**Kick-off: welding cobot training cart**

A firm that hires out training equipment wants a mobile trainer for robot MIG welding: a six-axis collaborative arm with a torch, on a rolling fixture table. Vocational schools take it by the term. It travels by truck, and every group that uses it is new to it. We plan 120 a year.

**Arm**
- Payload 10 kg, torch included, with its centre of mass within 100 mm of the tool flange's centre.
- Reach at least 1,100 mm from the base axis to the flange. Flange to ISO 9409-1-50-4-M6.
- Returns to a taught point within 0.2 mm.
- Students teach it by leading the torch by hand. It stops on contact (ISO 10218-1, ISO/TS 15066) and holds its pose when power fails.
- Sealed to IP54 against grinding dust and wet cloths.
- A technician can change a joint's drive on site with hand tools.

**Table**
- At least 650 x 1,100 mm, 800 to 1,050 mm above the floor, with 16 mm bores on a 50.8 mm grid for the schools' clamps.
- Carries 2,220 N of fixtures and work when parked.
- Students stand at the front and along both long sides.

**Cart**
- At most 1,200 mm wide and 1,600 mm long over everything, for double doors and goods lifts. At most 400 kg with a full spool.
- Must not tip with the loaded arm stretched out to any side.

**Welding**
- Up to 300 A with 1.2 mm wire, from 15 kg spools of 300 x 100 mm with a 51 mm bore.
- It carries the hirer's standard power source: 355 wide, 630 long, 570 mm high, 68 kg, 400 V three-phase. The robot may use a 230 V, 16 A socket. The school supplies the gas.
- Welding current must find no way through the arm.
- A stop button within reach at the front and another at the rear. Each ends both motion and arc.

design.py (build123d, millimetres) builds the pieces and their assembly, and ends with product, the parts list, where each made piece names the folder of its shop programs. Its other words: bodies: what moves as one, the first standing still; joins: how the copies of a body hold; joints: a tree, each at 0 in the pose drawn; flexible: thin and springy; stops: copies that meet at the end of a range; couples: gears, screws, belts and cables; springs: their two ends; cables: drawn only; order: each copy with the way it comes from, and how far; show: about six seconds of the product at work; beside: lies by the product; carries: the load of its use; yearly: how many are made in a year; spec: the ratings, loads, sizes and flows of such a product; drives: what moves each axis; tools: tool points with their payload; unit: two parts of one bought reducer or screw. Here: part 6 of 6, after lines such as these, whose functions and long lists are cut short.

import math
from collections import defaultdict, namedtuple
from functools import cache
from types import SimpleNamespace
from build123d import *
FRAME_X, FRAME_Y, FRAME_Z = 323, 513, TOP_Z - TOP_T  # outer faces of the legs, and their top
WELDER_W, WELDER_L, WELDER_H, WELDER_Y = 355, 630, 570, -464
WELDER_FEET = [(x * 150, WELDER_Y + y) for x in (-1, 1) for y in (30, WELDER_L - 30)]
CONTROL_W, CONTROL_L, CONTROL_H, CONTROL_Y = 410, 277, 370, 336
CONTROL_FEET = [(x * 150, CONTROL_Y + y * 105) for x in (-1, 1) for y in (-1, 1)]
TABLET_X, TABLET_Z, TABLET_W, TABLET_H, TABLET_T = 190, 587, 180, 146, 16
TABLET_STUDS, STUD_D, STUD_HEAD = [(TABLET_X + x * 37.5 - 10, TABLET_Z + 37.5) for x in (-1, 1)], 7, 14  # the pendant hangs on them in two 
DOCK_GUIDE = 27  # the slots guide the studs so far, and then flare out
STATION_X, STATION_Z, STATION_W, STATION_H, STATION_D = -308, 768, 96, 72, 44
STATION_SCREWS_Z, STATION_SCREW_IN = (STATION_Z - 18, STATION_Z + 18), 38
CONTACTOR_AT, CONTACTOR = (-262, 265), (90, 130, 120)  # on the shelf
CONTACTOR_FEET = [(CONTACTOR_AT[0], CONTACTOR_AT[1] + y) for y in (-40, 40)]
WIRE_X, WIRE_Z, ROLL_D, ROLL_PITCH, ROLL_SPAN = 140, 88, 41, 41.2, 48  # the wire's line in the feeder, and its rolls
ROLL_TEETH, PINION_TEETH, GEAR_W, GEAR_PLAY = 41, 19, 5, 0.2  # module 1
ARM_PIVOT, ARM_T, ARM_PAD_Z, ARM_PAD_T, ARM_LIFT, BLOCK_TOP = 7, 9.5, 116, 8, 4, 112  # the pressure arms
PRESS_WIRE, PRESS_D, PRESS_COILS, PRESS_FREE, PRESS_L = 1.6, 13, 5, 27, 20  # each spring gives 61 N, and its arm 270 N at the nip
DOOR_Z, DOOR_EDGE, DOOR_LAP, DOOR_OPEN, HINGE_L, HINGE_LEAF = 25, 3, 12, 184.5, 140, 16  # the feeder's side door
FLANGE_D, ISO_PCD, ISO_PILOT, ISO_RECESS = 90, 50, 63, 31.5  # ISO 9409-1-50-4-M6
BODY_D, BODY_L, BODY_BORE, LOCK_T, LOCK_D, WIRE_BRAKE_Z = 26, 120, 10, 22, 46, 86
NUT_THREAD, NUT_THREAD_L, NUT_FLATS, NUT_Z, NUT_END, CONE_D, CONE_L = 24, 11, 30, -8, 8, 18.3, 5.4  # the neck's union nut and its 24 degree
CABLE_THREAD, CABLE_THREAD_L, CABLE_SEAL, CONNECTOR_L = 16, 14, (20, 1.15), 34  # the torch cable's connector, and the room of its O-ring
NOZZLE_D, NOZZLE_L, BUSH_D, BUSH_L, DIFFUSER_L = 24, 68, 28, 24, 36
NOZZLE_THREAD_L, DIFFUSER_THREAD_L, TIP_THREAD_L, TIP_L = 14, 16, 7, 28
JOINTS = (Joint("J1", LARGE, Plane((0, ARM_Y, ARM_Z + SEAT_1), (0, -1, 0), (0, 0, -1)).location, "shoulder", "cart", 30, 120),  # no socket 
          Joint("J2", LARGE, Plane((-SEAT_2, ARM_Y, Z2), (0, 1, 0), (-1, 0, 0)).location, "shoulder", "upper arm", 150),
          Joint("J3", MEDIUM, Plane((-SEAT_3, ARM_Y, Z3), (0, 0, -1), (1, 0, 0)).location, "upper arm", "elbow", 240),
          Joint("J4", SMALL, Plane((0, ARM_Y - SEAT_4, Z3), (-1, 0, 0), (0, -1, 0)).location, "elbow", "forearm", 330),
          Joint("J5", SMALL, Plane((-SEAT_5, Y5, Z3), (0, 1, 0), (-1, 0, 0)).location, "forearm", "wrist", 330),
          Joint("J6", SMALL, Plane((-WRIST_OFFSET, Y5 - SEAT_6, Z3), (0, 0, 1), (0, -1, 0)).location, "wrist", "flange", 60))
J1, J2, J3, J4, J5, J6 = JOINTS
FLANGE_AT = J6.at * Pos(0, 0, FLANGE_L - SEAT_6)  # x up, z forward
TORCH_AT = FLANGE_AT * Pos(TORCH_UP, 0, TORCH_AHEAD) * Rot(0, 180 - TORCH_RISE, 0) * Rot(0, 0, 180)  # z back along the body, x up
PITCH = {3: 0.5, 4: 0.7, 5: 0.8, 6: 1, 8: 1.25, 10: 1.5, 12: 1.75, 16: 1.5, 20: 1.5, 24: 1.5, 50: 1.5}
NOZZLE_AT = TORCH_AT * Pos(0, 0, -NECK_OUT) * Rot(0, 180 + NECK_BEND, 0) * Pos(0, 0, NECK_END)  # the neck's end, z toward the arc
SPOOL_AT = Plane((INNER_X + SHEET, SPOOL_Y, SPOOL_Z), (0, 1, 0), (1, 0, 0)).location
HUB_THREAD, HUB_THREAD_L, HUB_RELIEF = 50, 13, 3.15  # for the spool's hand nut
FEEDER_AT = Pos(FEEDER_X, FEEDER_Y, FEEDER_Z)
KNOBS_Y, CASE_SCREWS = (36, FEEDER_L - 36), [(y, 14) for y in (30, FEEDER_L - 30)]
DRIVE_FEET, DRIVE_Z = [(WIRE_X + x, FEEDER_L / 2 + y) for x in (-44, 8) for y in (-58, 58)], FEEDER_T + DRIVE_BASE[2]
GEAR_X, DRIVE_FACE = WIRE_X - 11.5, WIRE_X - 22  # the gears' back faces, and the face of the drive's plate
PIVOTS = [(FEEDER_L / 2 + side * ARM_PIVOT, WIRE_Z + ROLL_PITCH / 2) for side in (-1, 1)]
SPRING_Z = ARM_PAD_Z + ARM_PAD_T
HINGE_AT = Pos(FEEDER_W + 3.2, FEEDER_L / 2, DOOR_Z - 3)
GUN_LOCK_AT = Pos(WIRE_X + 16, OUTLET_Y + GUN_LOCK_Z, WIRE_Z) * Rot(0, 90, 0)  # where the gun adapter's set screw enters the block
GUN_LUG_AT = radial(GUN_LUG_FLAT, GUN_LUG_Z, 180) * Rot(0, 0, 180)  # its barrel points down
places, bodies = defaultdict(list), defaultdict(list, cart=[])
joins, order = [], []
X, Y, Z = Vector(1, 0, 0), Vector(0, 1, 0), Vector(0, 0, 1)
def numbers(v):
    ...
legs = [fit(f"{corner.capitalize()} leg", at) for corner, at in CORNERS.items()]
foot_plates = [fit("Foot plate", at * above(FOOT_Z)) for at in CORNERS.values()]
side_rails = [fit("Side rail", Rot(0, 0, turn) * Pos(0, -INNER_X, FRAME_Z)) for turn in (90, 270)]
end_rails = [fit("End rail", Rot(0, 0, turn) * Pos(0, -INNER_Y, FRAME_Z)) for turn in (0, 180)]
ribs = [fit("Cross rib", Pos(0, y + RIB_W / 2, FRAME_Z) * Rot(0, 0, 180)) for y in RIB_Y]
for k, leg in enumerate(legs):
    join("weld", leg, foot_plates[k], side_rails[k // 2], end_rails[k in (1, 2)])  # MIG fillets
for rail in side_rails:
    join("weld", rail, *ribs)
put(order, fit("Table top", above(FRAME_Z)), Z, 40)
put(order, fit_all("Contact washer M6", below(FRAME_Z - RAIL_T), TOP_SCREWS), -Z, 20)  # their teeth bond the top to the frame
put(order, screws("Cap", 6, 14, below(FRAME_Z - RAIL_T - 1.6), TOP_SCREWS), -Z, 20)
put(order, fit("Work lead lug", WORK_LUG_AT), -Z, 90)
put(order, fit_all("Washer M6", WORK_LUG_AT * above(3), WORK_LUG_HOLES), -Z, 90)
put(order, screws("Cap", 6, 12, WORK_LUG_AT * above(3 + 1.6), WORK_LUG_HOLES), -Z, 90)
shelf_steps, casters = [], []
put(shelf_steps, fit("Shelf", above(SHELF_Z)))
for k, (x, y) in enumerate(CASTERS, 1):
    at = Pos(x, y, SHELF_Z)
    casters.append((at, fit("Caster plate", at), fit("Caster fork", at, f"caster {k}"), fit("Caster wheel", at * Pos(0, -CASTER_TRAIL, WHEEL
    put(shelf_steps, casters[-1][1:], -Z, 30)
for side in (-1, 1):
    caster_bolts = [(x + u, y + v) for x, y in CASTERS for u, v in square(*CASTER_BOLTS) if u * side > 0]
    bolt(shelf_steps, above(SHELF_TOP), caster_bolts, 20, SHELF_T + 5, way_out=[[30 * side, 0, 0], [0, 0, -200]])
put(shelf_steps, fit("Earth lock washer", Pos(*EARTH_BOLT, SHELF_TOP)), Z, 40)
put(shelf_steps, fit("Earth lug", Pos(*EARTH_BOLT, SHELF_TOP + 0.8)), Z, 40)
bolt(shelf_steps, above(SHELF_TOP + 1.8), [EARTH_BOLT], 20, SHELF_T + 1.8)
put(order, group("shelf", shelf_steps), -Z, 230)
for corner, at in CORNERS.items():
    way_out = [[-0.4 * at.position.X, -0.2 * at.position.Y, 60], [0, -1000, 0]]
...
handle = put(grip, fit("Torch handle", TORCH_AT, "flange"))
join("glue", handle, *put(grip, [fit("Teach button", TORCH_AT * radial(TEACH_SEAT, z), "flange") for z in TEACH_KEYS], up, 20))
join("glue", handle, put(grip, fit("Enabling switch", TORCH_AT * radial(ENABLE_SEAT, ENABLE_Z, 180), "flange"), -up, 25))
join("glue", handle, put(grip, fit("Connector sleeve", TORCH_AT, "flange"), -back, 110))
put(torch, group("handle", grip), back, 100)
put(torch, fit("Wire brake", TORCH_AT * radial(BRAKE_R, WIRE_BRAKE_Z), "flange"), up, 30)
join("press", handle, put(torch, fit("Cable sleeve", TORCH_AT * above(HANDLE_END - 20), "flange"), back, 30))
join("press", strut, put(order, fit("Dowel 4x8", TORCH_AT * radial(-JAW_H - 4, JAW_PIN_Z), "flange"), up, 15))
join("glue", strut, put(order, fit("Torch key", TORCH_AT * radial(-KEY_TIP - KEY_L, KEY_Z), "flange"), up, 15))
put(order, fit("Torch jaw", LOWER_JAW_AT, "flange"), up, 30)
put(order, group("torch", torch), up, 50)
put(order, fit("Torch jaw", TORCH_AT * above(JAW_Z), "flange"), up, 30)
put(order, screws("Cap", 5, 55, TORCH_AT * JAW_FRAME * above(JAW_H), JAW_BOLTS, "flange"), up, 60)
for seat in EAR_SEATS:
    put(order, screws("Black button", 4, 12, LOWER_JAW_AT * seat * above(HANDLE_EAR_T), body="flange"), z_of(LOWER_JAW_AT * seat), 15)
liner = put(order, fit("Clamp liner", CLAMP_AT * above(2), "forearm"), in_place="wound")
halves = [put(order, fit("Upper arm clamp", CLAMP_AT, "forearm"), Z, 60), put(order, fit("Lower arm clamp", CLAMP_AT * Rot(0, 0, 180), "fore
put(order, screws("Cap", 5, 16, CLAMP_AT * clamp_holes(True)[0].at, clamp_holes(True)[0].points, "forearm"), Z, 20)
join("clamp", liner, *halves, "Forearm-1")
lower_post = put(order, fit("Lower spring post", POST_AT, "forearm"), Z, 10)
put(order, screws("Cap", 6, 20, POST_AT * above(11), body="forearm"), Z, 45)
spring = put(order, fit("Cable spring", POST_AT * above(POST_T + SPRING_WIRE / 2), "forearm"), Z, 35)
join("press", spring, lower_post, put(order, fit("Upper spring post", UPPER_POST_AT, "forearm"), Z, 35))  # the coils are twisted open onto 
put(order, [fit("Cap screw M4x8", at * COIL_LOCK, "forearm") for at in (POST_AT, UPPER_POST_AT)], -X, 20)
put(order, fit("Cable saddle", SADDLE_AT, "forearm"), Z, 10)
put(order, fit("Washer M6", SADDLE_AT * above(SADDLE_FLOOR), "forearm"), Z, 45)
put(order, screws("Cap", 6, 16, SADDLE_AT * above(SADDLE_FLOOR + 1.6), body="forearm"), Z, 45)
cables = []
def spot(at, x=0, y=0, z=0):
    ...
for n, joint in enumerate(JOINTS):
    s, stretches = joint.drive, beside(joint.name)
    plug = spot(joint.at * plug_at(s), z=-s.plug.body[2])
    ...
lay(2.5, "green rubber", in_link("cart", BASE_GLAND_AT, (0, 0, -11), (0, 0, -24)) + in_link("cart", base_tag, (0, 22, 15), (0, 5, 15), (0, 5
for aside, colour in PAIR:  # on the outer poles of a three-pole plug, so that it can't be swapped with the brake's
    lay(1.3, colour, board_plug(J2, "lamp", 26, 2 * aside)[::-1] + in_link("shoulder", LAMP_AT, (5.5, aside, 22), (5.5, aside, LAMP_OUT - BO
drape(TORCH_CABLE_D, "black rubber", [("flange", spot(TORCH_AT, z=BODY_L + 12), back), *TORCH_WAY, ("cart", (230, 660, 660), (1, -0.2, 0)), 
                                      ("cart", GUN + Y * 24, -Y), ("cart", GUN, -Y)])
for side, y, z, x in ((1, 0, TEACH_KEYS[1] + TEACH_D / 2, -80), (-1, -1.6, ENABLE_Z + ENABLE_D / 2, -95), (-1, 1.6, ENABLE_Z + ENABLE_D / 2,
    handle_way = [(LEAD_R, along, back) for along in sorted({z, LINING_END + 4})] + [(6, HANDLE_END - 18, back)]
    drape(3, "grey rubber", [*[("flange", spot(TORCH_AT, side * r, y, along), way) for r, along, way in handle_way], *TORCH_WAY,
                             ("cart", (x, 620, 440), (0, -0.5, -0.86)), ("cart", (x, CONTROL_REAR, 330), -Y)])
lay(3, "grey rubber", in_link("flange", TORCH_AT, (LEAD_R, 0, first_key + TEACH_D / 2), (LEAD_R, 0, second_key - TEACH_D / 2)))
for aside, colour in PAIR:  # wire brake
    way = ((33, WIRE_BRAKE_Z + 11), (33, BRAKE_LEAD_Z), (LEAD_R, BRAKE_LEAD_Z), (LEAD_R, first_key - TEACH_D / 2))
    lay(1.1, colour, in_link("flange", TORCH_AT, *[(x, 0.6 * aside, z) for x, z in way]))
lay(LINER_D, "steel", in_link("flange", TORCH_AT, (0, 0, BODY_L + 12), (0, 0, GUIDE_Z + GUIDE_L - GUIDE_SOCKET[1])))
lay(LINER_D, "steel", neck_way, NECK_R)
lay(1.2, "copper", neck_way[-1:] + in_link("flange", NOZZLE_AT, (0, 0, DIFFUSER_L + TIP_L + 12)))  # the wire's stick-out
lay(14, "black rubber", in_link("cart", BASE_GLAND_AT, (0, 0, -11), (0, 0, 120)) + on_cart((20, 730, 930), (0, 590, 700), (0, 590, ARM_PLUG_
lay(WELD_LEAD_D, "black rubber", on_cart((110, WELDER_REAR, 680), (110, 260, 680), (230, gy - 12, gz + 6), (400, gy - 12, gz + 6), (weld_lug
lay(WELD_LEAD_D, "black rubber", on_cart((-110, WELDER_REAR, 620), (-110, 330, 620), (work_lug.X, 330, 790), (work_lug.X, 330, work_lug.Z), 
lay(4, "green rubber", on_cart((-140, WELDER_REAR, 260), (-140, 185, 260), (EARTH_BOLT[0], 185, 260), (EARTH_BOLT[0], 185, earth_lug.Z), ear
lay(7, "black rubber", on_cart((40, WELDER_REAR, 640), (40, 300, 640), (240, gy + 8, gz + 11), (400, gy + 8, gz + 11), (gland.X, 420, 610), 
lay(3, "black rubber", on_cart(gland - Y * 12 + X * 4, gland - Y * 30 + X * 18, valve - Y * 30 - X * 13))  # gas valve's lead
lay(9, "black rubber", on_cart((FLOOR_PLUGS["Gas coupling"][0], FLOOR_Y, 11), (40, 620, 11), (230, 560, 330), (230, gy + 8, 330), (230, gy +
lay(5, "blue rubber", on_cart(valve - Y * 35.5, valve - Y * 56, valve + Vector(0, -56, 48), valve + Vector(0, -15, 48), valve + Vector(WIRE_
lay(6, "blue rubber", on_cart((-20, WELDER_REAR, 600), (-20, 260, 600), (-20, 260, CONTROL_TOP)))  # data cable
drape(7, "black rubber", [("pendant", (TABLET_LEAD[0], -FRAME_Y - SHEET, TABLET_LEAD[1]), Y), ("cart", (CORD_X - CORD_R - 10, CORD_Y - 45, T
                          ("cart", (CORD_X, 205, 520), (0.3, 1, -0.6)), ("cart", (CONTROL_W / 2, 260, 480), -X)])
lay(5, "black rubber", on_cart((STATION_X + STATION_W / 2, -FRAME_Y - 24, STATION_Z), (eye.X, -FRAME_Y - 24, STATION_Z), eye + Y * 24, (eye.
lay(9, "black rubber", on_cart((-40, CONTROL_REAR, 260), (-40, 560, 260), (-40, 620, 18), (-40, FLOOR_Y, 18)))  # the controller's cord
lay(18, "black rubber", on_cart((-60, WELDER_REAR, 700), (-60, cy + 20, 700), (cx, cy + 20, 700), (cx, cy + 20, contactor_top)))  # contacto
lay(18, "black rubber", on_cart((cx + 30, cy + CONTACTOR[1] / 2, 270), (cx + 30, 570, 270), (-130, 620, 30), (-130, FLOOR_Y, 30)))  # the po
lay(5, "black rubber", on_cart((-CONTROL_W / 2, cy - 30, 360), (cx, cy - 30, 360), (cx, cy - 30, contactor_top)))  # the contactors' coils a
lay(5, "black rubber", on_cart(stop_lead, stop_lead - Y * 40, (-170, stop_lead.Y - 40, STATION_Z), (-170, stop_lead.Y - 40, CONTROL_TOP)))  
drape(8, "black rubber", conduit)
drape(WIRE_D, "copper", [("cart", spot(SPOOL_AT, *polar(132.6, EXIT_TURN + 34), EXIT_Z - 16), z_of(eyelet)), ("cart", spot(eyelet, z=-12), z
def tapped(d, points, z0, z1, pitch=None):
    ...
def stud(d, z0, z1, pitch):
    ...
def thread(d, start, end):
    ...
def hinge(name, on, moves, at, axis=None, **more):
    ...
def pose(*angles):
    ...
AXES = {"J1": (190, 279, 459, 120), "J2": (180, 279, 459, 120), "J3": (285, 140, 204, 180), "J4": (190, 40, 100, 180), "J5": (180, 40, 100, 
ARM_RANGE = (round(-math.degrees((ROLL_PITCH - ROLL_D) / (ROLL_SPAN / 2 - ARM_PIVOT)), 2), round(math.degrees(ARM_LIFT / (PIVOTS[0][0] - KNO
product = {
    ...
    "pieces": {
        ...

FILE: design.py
        "Nozzle bush": {"bought": "MIG nozzle insulator 350 A, glass-silicone with a brass thread, 400 C", "finish": "#8a7468 plastic", "material": "glass-silicone laminate", "grams": 24, "threads": stud(20, 0, NOZZLE_THREAD_L, PITCH[20])},
        "Gas nozzle": {"bought": "MIG gas nozzle 350 A, 16 bore, screw-on", "finish": "brass", "material": "brass", "grams": 95, "threads": tapped(20, [(0, 0)], 0, NOZZLE_THREAD_L + 3)},
        "Neck sleeve": {"bought": "heat-shrink silicone insulating sleeve 16 x 0.8", "finish": "#d9d6d0 rubber", "material": "silicone"},
        "Neck seal": {"bought": "ORING 13x1.5", "finish": "black rubber", "material": "rubber FKM"},
        "Enabling switch": {"bought": "three-position enabling switch 16 mm, two channels, 24 V", "finish": "dark grey plastic", "material": "PA6", "grams": 9},
        "Gas diffuser": {"bought": "MIG gas diffuser 350 A for M6 tips", "finish": "brass", "material": "brass", "grams": 46, "threads": stud(12, -3.15, -DIFFUSER_THREAD_L, PITCH[12]) + tapped(6, [(0, 0)], DIFFUSER_L, DIFFUSER_L - 9)},
        "Torch handle": {"folder": "torch_handle", "material": "PA12", "finish": "#2c2c2e plastic"},

        "Contact tip": {"bought": "contact tip M6 x 28 for 1.2 wire", "finish": "copper", "material": "copper", "grams": 9, "threads": stud(6, 0, -TIP_THREAD_L, 1)},
        "Neck screw": {"bought": "insulated thumb screw M5 x 17 with cone point", "finish": "black plastic", "material": "steel", "grams": 9, "threads": stud(5, 17, 0.8, 0.8)},
        "Wire brake": {"bought": "wire brake solenoid 24 V 8 W, 0.8 stroke, 40 N with 0.3 of it left, with insulating M8 cone nose and ceramic plunger", "finish": "black plastic", "material": "steel", "grams": 40, "threads": stud(8, 0, -19.8, PITCH[8])},
        "Teach button": {"bought": "sealed low-profile push button 12 mm, 24 V", "finish": "dark grey plastic", "material": "PA6", "grams": 4},
        "Cable sleeve": {"bought": "strain relief sleeve for 21 mm torch cable", "finish": "black rubber", "material": "rubber EPDM"},
        "Upper arm clamp": {"folder": "upper_arm_clamp", "material": "aluminium 6061-T6", "finish": "#1c1c1e paint"},
        "Lower arm clamp": {"folder": "lower_arm_clamp", "material": "aluminium 6061-T6", "finish": "#1c1c1e paint"},
        "Lower spring post": {"folder": "lower_spring_post", "material": "aluminium 6061-T6", "finish": "aluminium"},
        "Upper spring post": {"folder": "upper_spring_post", "material": "aluminium 6061-T6", "finish": "aluminium"},
        "Cable spring": {"folder": "cable_spring", "material": "stainless spring steel 301", "finish": "stainless steel"},
        "Cable saddle": {"folder": "cable_saddle", "material": "PA12", "finish": "#7d7d80 plastic"},
        "Caster plate": {"bought": "swivel caster 150 mm, 250 kg", "finish": "blackened steel", "material": "steel", "grams": 450},
        "Caster fork": {"bought": "swivel caster 150 mm, 250 kg", "finish": "blackened steel", "material": "steel", "grams": 570},
        "Caster wheel": {"bought": "swivel caster 150 mm, 250 kg", "finish": "#202022 plastic", "material": "polyurethane", "grams": 850},
        "Levelling foot": {"bought": "levelling foot M12 x 56, pad 48", "finish": "zinc steel", "material": "steel", "grams": 170, "threads": stud(12, 20, 76, 1.75)},
        "Power source case": {"bought": "fan-cooled inverter MIG power source, 400 V three phase 27 A, with breaker and 40 V feeder supply", "finish": "#b80e28 paint", "material": "steel", "grams": 64000, "threads": tapped(8, [(x, y - WELDER_Y) for x, y in WELDER_FEET], 0, 16)},
        "Power source front": {"bought": "fan-cooled inverter MIG power source, 400 V three phase 27 A, with breaker and 40 V feeder supply", "finish": "#242426 plastic", "material": "ABS", "grams": 2400},
        "Power source controls": {"bought": "fan-cooled inverter MIG power source, 400 V three phase 27 A, with breaker and 40 V feeder supply", "finish": "#58595b plastic", "material": "ABS", "grams": 500},
        "Power source plate": {"bought": "fan-cooled inverter MIG power source, 400 V three phase 27 A, with breaker and 40 V feeder supply", "finish": "#8e8c88 paint", "material": "ABS", "grams": 120},
        "Power source switch": {"bought": "fan-cooled inverter MIG power source, 400 V three phase 27 A, with breaker and 40 V feeder supply", "finish": "#8e8e90 plastic", "material": "ABS", "grams": 150},
        "Power source stud cover": {"bought": "fan-cooled inverter MIG power source, 400 V three phase 27 A, with breaker and 40 V feeder supply", "finish": "#505052 plastic", "material": "ABS", "grams": 250},
        "Power source handle": {"bought": "fan-cooled inverter MIG power source, 400 V three phase 27 A, with breaker and 40 V feeder supply", "finish": "aluminium", "material": "aluminium", "grams": 160},
        "Arm cable plug": {"bought": "robot controller with breaker, six servo amplifiers and the arm cable's plug, 230 V 2 kVA", "finish": "grey paint", "material": "aluminium", "grams": 320},
        "Controller": {"bought": "robot controller with breaker, six servo amplifiers and the arm cable's plug, 230 V 2 kVA", "finish": "dark grey paint", "material": "steel", "grams": 20000, "threads": tapped(8, [(x, y - CONTROL_Y) for x, y in CONTROL_FEET], 0, 16)},
        "Tablet cradle": {"bought": "tablet teach pendant 24 V with stop button and enabling switch", "finish": "#262628 plastic", "material": "ABS", "grams": 420, "threads": tapped(4, [(x - TABLET_X, z - TABLET_Z) for x, z in TABLET_STUDS], 0, 6)},
        "Tablet": {"bought": "tablet teach pendant 24 V with stop button and enabling switch", "finish": "#1d2230 plastic", "material": "glass", "grams": 330},
        "Stop button": {"bought": "tablet teach pendant 24 V with stop button and enabling switch", "finish": "#a01020 plastic", "material": "PA6", "grams": 10},
        "Button box": {"bought": "two-button station 24 V, start and reset", "finish": "#262628 plastic", "material": "ABS", "grams": 260, "threads": tapped(5, [(STATION_SCREW_IN - FRAME_X - STATION_X, z - STATION_Z) for z in STATION_SCREWS_Z], 0, 10)},
        "Wire spool": {"bought": "spool 300 x 100 with 15 kg of 1.2 mm wire", "finish": "copper", "material": "steel", "grams": 15000},
        "Spool retainer": {"bought": "hand nut for a 2 inch spool hub, 50 x 1.5 thread", "finish": "black plastic", "material": "PA6", "grams": 30, "threads": tapped(HUB_THREAD, [(0, 0)], 0, 10)},
        "Drag washer": {"bought": "felt friction washer 25 x 44 x 4", "finish": "grey felt", "material": "felt"},
        "Spindle washer": {"bought": "large washer 8.4 x 44 x 3", "finish": "zinc steel", "material": "steel", "grams": 34},
        "Hood clip": {"bought": "spring edge clip for 5.5 mm", "finish": "blackened steel", "material": "spring steel", "grams": 2},
        "Wire drive": {"bought": "four-roll wire drive with pressure arms, gearbox and motor, 40 V 100 W", "finish": "aluminium", "material": "aluminium", "grams": 3240, "threads": tapped(5, DRIVE_FEET, DRIVE_Z, DRIVE_Z + 11) + tapped(6, [(WIRE_X, y) for y in KNOBS_Y], BLOCK_TOP, BLOCK_TOP - 13.5)
                       + thread(12, (WIRE_X, KNOBS_Y[0] - 13.5, WIRE_Z), (WIRE_X, KNOBS_Y[0] - 1.5, WIRE_Z)) + thread(5, GUN_LOCK_AT.position, spot(GUN_LOCK_AT, z=-10.5))},
        "Drive roll": {"bought": "four-roll wire drive with pressure arms, gearbox and motor, 40 V 100 W", "finish": "steel", "material": "steel", "grams": 170},
        "Pressure roll": {"bought": "four-roll wire drive with pressure arms, gearbox and motor, 40 V 100 W", "finish": "steel", "material": "steel", "grams": 170},
        "Feed pinion": {"bought": "four-roll wire drive with pressure arms, gearbox and motor, 40 V 100 W", "finish": "steel", "material": "steel", "grams": 24},
        "Pressure knob": {"bought": "pressure screw M6 with insulating knob", "finish": "black plastic", "material": "steel", "grams": 40, "threads": stud(6, ARM_LIFT - PRESS_L, BLOCK_TOP - 10 - SPRING_Z - PRESS_L, PITCH[6])},
        "Inlet guide": {"bought": "insulating wire inlet guide M12 with a push-in socket for 8 mm conduit", "finish": "light grey plastic", "material": "acetal (POM)", "grams": 14, "threads": stud(12, 0, -13, PITCH[12])},
        "Gun adapter": {"bought": "torch cable receptacle with gas port and M8 weld lead terminal, 450 A", "finish": "brass", "material": "brass", "grams": 600, "threads": thread(8, GUN_LUG_AT.position, spot(GUN_LUG_AT, z=-14))},
        "Gas valve": {"bought": "gas solenoid valve 40 V 6 W", "finish": "black plastic", "material": "brass", "grams": 130, "threads": stud(12, 0, 12, 1.75)},
        "Cable gland": {"bought": "cable gland, 12 x 1.5 thread", "finish": "black plastic", "material": "PA6", "grams": 5, "threads": stud(12, 0, -8, 1.5)},
        "Gland nut": {"bought": "lock nut for a cable gland, 12 x 1.5", "finish": "black plastic", "material": "PA6", "grams": 1, "threads": tapped(12, [(0, 0)], 0, 4, 1.5)},
        "Feeder foot": {"bought": "spacer 6.6 x 24 x 6", "finish": "blackened steel", "material": "steel", "grams": 19},
        "Thin nut M12": {"bought": "ISO4035 M12"},
        "Washer M12": {"bought": "ISO7089 M12"},
        "Clinch nut M4": {"bought": "CLINCH M4"},
        "Tapping screw": {"bought": "TAPPING 2.9x9.5"},
        "Grommet": {"bought": "rubber grommet 56 / 48", "finish": "black rubber", "material": "rubber EPDM"},
        "Small grommet": {"bought": "rubber grommet 9 / 5", "finish": "black rubber", "material": "rubber EPDM"},
        "Work lead lug": {"bought": "two-hole cable lug 70 mm2 for M6", "finish": "copper", "material": "copper", "grams": 52},
        "Earth lug": {"bought": "ring terminal 6 mm2 with M8 eye", "finish": "tin", "material": "copper", "grams": 6},
        "Earth lock washer": {"bought": "serrated lock washer 8.4 x 15", "finish": "zinc steel", "material": "steel", "grams": 1},
        "Washer M6": {"bought": "ISO7089 M6"},
        "Body insulator": {"folder": "body_insulator", "material": "phenolic laminate", "finish": "black plastic"},
        "Mains plug": {"bought": "mains plug with earth, 250 V 16 A", "finish": "black plastic", "material": "PA6", "grams": 70},
        "Welding mains plug": {"bought": "three-phase plug with earth, 400 V 32 A", "finish": "red plastic", "material": "PA6", "grams": 260},
        "Gas coupling": {"bought": "gas hose nipple with 5/8-18 nut", "finish": "brass", "material": "brass", "grams": 50},
        "Cap screw M6x14": {"bought": "ISO4762 M6x14"},
        "Cap screw M6x12": {"bought": "ISO4762 M6x12"},
        "Button screw M8x20": {"bought": "ISO7380 M8x20"},
        "Lock nut M8": {"bought": "ISO7040 M8"},
        "Lock nut M12": {"bought": "ISO7040 M12"},
        "Button screw M8x16": {"bought": "ISO7380 M8x16"},
        "Cap screw M8x20": {"bought": "ISO4762 M8x20"},
        "Black button screw M8x20": {"bought": "ISO7380 M8x20", "finish": "blackened steel"},
        "Button screw M5x10": {"bought": "ISO7380 M5x10"},
        "Button screw M5x14": {"bought": "ISO7380 M5x14"},
        "Lock nut M5": {"bought": "ISO7040 M5"},
        "Cap screw M8x16": {"bought": "ISO4762 M8x16"},
        "Cap screw M6x20": {"bought": "ISO4762 M6x20"},
        "Lock nut M6": {"bought": "ISO7040 M6"},
        "Button screw M4x8": {"bought": "ISO7380 M4x8"},
        "Black button screw M8x25": {"bought": "ISO7380 M8x25", "finish": "blackened steel"},
        "Button screw M8x25": {"bought": "ISO7380 M8x25"},
        "Cap screw M5x16": {"bought": "ISO4762 M5x16"},
        "Cap screw M4x16": {"bought": "ISO4762 M4x16"},
        "Cap screw M5x75": {"bought": "ISO4762 M5x75"},
        "Cap screw M8x45": {"bought": "ISO4762 M8x45"},
        "Dowel 4x8": {"bought": "ISO2338 4x8"},
        "Button screw M3x12": {"bought": "ISO7380 M3x12"},
        "Cap screw M4x14": {"bought": "ISO4762 M4x14"},
        "Cap screw M4x80": {"bought": "ISO4762 M4x80"},
        "Cap screw M6x35": {"bought": "ISO4762 M6x35"},
        "Cap screw M3x16": {"bought": "ISO4762 M3x16"},
        "Cap screw M3x12": {"bought": "ISO4762 M3x12"},
        "Cap screw M3x60": {"bought": "ISO4762 M3x60"},
        "Cap screw M5x30": {"bought": "ISO4762 M5x30"},
        "Dowel 3x8": {"bought": "ISO2338 3x8"},
        "Cap screw M5x35": {"bought": "ISO4762 M5x35"},
        "Cap screw M8x30": {"bought": "ISO4762 M8x30"},
        "Cap screw M4x30": {"bought": "ISO4762 M4x30"},
        "Cap screw M5x14": {"bought": "ISO4762 M5x14"},
        "Cap screw M3x25": {"bought": "ISO4762 M3x25"},
        "Cap screw M4x12": {"bought": "ISO4762 M4x12"},
        "Countersunk screw M5x16": {"bought": "ISO10642 M5x16"},
        "Cap screw M3x10": {"bought": "ISO4762 M3x10"},
        "Black button screw M5x14": {"bought": "ISO7380 M5x14", "finish": "blackened steel"},
        "Dowel 6x12": {"bought": "ISO2338 6x12"},
        "Cap screw M5x12": {"bought": "ISO4762 M5x12"},
        "Cap screw M5x20": {"bought": "ISO4762 M5x20"},
        "Cap screw M5x55": {"bought": "ISO4762 M5x55"},
        "Cap screw M4x8": {"bought": "ISO4762 M4x8"},
        "Cap screw M6x16": {"bought": "ISO4762 M6x16"},
        "Large input seal": {"bought": "slim radial shaft seal 50 x 58 x 4", "finish": "black rubber", "material": "rubber FKM"},
        "Large tube seal": {"bought": "slim radial shaft seal 20 x 26 x 4", "finish": "black rubber", "material": "rubber FKM"},
        "Large tube bush": {"bought": "PTFE-lined wrapped bush 20 x 22 x 8", "finish": "bronze", "material": "bronze", "grams": 4},
        "Large shaft retaining ring": {"bought": "single-turn retaining ring for a 30 shaft", "finish": "blackened steel", "material": "spring steel", "grams": 1, "flexible": True},
        "Large bore retaining ring": {"bought": "single-turn retaining ring for a 42 bore", "finish": "blackened steel", "material": "spring steel", "grams": 1, "flexible": True},
        "Large harness grommet": {"bought": "multi-cable sealing insert for a 26 bore, 8 holes", "finish": "black rubber", "material": "rubber NBR"},
        "Medium input seal": {"bought": "slim radial shaft seal 45 x 52 x 4", "finish": "black rubber", "material": "rubber FKM"},
        "Medium tube seal": {"bought": "slim radial shaft seal 16 x 22 x 3", "finish": "black rubber", "material": "rubber FKM"},
        "Medium tube bush": {"bought": "PTFE-lined wrapped bush 16 x 18 x 8", "finish": "bronze", "material": "bronze", "grams": 3},
        "Medium shaft retaining ring": {"bought": "single-turn retaining ring for a 25 shaft", "finish": "blackened steel", "material": "spring steel", "grams": 1, "flexible": True},
        "Medium bore retaining ring": {"bought": "single-turn retaining ring for a 37 bore", "finish": "blackened steel", "material": "spring steel", "grams": 1, "flexible": True},
        "Medium harness grommet": {"bought": "multi-cable sealing insert for a 20 bore, 5 holes", "finish": "black rubber", "material": "rubber NBR"},
        "Small input seal": {"bought": "slim radial shaft seal 35 x 42 x 4", "finish": "black rubber", "material": "rubber FKM"},
        "Small tube seal": {"bought": "slim radial shaft seal 12 x 16 x 3", "finish": "black rubber", "material": "rubber FKM"},
        "Small tube bush": {"bought": "PTFE-lined wrapped bush 12 x 14 x 8", "finish": "bronze", "material": "bronze", "grams": 2},
        "Small shaft retaining ring": {"bought": "single-turn retaining ring for a 20 shaft", "finish": "blackened steel", "material": "spring steel", "grams": 1, "flexible": True},
        "Small bore retaining ring": {"bought": "single-turn retaining ring for a 32 bore", "finish": "blackened steel", "material": "spring steel", "grams": 1, "flexible": True},
        "Small harness grommet": {"bought": "multi-cable sealing insert for a 16 bore, 4 holes", "finish": "black rubber", "material": "rubber NBR"},
        "Wrist motor plug": {"bought": "keyed latching 4-pole plug, 3 pitch, 250 V, 5 A", "finish": "black plastic", "material": "PA6", "grams": 1},
        "Earth tag": {"bought": "toothed ring terminal with M3 eye, bent 90 degrees", "finish": "tin", "material": "copper", "grams": 0.6},
        "Cap screw M3x6": {"bought": "ISO4762 M3x6"},
        "Dowel 5x24": {"bought": "ISO2338 5x24"},
        "Dowel 4x20": {"bought": "ISO2338 4x20"},
        "Dowel 3x16": {"bought": "ISO2338 3x16"},
        "Dowel 5x12": {"bought": "extractable dowel pin 5 x 12 with an inside thread, ISO 8735", "finish": "steel", "material": "steel", "grams": 1.5},
        "Wire guide": {"folder": "wire_guide", "material": "steel C45", "finish": "steel"},
        "Cable connector": {"bought": "crimp connector for a 21 mm MIG coaxial cable, 400 A, gas-tight", "finish": "brass", "material": "brass", "grams": 70, "threads": stud(CABLE_THREAD, -CABLE_SEAL[1], -CABLE_THREAD_L, PITCH[CABLE_THREAD])},
        "Connector seal": {"bought": "ORING 16x1.5", "finish": "black rubber", "material": "rubber FKM"},
        "Neck nut": {"bought": "union nut for a 16 tube, 24 x 1.5 thread", "finish": "brass", "material": "brass", "grams": 52, "threads": tapped(NUT_THREAD, [(0, 0)], NUT_Z + 4, NUT_END)},
        "Neck ring": {"bought": "cutting ring for a 16 tube", "finish": "brass", "material": "brass", "grams": 6},
        "Nut boot": {"bought": "insulating boot 34 x 21", "finish": "black rubber", "material": "silicone"},
        "Torch key": {"bought": "ground zirconia dowel pin 5 x 20", "finish": "white plastic", "material": "ceramic", "grams": 2},
        "Inlet pressure arm": {"bought": "four-roll wire drive with pressure arms, gearbox and motor, 40 V 100 W", "finish": "aluminium", "material": "aluminium", "grams": 80},
        "Outlet pressure arm": {"bought": "four-roll wire drive with pressure arms, gearbox and motor, 40 V 100 W", "finish": "aluminium", "material": "aluminium", "grams": 80},
        "Pressure spring": {"folder": "pressure_spring", "material": "spring steel", "finish": "blackened steel"},
        "Drive base": {"folder": "drive_base", "material": "phenolic laminate", "finish": "#5a3d2b plastic"},
        "Inlet bezel": {"folder": "inlet_bezel", "material": "PA12", "finish": "black plastic"},
        "Adapter shroud": {"folder": "adapter_shroud", "material": "PA12", "finish": "black plastic"},
        "Feeder door": {"folder": "feeder_door", "material": "steel DC01", "finish": "#c8102e paint"},
        "Fixed hinge leaf": {"bought": "weld-on continuous hinge 140 x 36 x 1", "finish": "#c8102e paint", "material": "steel DC01", "grams": 25},
        "Moving hinge leaf": {"bought": "weld-on continuous hinge 140 x 36 x 1", "finish": "#c8102e paint", "material": "steel DC01", "grams": 25},
        "Door catch": {"bought": "magnetic catch, 30 N", "finish": "black plastic", "material": "ABS", "grams": 22},
        "Exit grommet": {"bought": "membrane grommet for a 40 hole", "finish": "black rubber", "material": "rubber EPDM"},
        "Wire eyelet": {"bought": "ceramic wire eyelet with a push-in socket for 8 mm conduit", "finish": "black plastic", "material": "ceramic", "grams": 16},
        "Arm plate sheet": {"folder": "arm_plate_sheet", "material": "phenolic laminate", "finish": "black plastic"},
        "Arm plate bush": {"folder": "arm_plate_bush", "material": "phenolic laminate", "finish": "black plastic"},
        "Pendant stud": {"bought": "hanging stud M4 with a 7 shoulder", "finish": "zinc steel", "material": "steel", "grams": 5, "threads": stud(4, 0, -5, PITCH[4])},
        "Stop box": {"bought": "emergency stop station 24 V, two channels", "finish": "yellow plastic", "material": "ABS", "grams": 170, "threads": tapped(5, [(0, z - STATION_Z) for z in STATION_SCREWS_Z], 0, 10)},
        "Stop box button": {"bought": "emergency stop station 24 V, two channels", "finish": "red plastic", "material": "PA6", "grams": 25},
        "Contactor box": {"bought": "enclosed pair of safety contactors in series, 400 V 32 A, coils 24 V", "finish": "dark grey paint", "material": "steel", "grams": 1600, "threads": tapped(8, [(0, y - CONTACTOR_AT[1]) for _, y in CONTACTOR_FEET], 0, 14)},
        "Contact washer M6": {"bought": "toothed contact washer 6.4 x 14", "finish": "zinc steel", "material": "steel", "grams": 1.5},
        "Countersunk screw M12x60": {"bought": "ISO10642 M12x60"},
        "Dowel 6x24": {"bought": "ISO2338 6x24"},
        "Button screw M5x16": {"bought": "ISO7380 M5x16"},
        "Large bearing shim": {"bought": "ground shim ring 80 x 84 x 1, in graded thicknesses", "finish": "steel", "material": "steel", "grams": 4},
        "Medium bearing shim": {"bought": "ground shim ring 60 x 64 x 1, in graded thicknesses", "finish": "steel", "material": "steel", "grams": 3},
        "Small bearing shim": {"bought": "ground shim ring 40 x 44 x 1, in graded thicknesses", "finish": "steel", "material": "steel", "grams": 2},
        "Lead plate": {"folder": "lead_plate", "material": "phenolic laminate", "finish": "#5a3d2b plastic"},
        "Lead plate spacer": {"bought": "spacer sleeve 3.2 x 6 x 12", "finish": "brass", "material": "brass", "grams": 2},
        "Sensor lead tie": {"bought": "miniature cable tie 1.8 wide", "finish": "white plastic", "material": "PA6", "grams": 0.1, "flexible": True},
        "Bus lead tie": {"bought": "miniature cable tie 1.8 wide", "finish": "white plastic", "material": "PA6", "grams": 0.1, "flexible": True},
        "Forearm seal": {"bought": "ORING 90x2", "finish": "black rubber", "material": "rubber NBR"},
        "Connector sleeve": {"folder": "connector_sleeve", "material": "phenolic laminate", "finish": "black plastic"},
        "Black button screw M4x12": {"bought": "ISO7380 M4x12", "finish": "blackened steel"},
        "Adapter bush": {"folder": "adapter_bush", "material": "phenolic laminate", "finish": "black plastic"},
        "Set screw M5x10": {"bought": "ISO4026 M5x10"},
        "Weld lead lug": {"bought": "cable lug 70 mm2 for M8", "finish": "copper", "material": "copper", "grams": 44},
        "Washer M8": {"bought": "ISO7089 M8"},
    },
    "bodies": dict(bodies),
    "joins": joins,

    "joints": [
        hinge("J1", "cart", "shoulder", J1.at, Z, range=[-AXES["J1"][0], AXES["J1"][0]]),
        *[hinge(j.name, j.holds, j.turns, j.at, range=[-AXES[j.name][0], AXES[j.name][0]]) for j in JOINTS[1:]],
        *[hinge(f"{j.name} rotor", j.holds, f"{j.name} rotor", j.at) for j in JOINTS],
        *[hinge(f"{end} arm", "cart", f"{end} arm", FEEDER_AT * Pos(GEAR_X, *pivot), X * side, range=list(ARM_RANGE)) for end, pivot, side in zip(ENDS, PIVOTS, (-1, 1))],
        *[{**hinge(f"{end} knob", "cart", f"{end} knob", at, range=[-900, 3600], comes_out=True, holds_by=[spring, knob]), "type": "screw", "pitch": PITCH[6]} for end, at, spring, knob in zip(ENDS, spring_seats, pressure_springs, knobs)],
        *[hinge(name, CARRIERS.get(name, "cart"), name, at) for name, at in gear_places.items()],
        hinge("door", "cart", "door", FEEDER_AT * HINGE_AT, Y, range=[0, DOOR_OPEN], holds_by=[door_catch, door]),
        {**hinge("pendant", "cart", "pendant", TABLET_AT, Z, range=[0, DOCK_GUIDE], lifts_off=True), "type": "slide"},
        hinge("spool", "cart", "spool", SPOOL_AT, holds_by=[drag, spool_hub]),
        *[hinge(f"caster {k}", "cart", f"caster {k}", caster[0]) for k, caster in enumerate(casters, 1)],
        *[hinge(f"wheel {k}", f"caster {k}", f"wheel {k}", at) for k, at in enumerate(places["Caster wheel"], 1)],
    ],
    "stops": [
        *[{"joint": f"{end} arm", "at": ARM_RANGE[0], "between": [rolls[f"feed roll {k + 3}"], rolls[f"feed roll {k + 1}"]]} for k, end in enumerate(ENDS)],
        *[{"joint": f"{end} arm", "at": ARM_RANGE[1], "between": [arm, knob]} for end, arm, knob in zip(ENDS, arms, knobs)],
        {"joint": "pendant", "at": 0, "between": [studs[0], tablet_holder]},
        {"joint": "door", "at": DOOR_OPEN, "between": [door, feeder_tray]},
    ],
    "springs": [{"copy": spring, "from": [f"{end} arm", numbers(at.position)], "to": [f"{end} knob", numbers(spot(at, z=PRESS_L))]} for end, spring, at in zip(ENDS, pressure_springs, spring_seats)],
    "couples": [
        *[{"follows": f"{j.name} rotor", "drive": j.name, "ratio": -j.drive.ratio, "between": [drives[j.name].wave, drives[j.name].flex], "unit": True} for j in JOINTS],
        *[{"follows": name, "drive": by, "ratio": -gears[by][1] / ROLL_TEETH, "between": [rolls[name], rolls[by]]} for name, by in MESHES],
    ],
    "drives": [
        *[{"joint": name, "by": [drives[name].stator, drives[name].magnets], "rated": rated, "peak": peak, "speed": speed, "brake": True} for name, (_, rated, peak, speed) in AXES.items()],
        {"joint": "feed motor", "by": [wire_drive, rolls["feed motor"]], "rated": 1.9, "peak": 4, "speed": 2060},  # 20 m of wire a minute
    ],
    "tools": [{"on": tool_flange, "at": numbers(FLANGE_AT.position), "payload_kg": 10}],
    "cables": cables,
    "order": order,
    "show": [
        {"move": pose(-12.5, 3.7, 17.2, 12, -44.1, 2.2), "seconds": 1.3},
        {"move": pose(-11.8, -2.3, 25.5, 14.4, -30, -0.4), "seconds": 0.5},
        {"move": {**pose(-1.1, 2.3, 31, 19, -26.6, -2.7), "feed motor": 1165, "spool": -82}, "seconds": 0.9, "steady": True},
        {"move": {**pose(10.6, 3.6, 33.7, 23.3, -22.1, -4.9), "feed motor": 2330, "spool": -164}, "seconds": 0.9, "steady": True},
        {"move": {**pose(20.4, 5.7, 29.8, 4.5, -44.5, -13), "feed motor": 3495, "spool": -246}, "seconds": 0.9, "steady": True},
        {"move": pose(21.6, 11.4, 17.5, 2, -62.2, -8.7), "seconds": 0.5},
        {"move": pose(0, 0, 0, 0, 0, 0), "seconds": 1.3},
    ],
    "carries": [{"on": ["Table top-1"], "newtons": 2220}],
    "beside": floor_plugs,  # they lie at the ends of their cords
    "spec": {
        "grams": 345000,  # an estimate: the arm's 40 kg with cart, power source, controller, feeder and a full spool
        "mates": [[tool_flange, f"PCD {ISO_PCD}"]],
        "volts": 230,  # the controller; the power source has its own 400 V cord
        "flows": [{"of": "argon", "bar": 0.1, "in": numbers(spot(TORCH_AT, 4.6, 0, BODY_L - CABLE_THREAD_L - 3)), "out": numbers(spot(NOZZLE_AT, 6.6, 0, NOZZLE_L - 22)), "bore": 2}],  # shielding gas through the torch, 15 litres a minute
    },
}
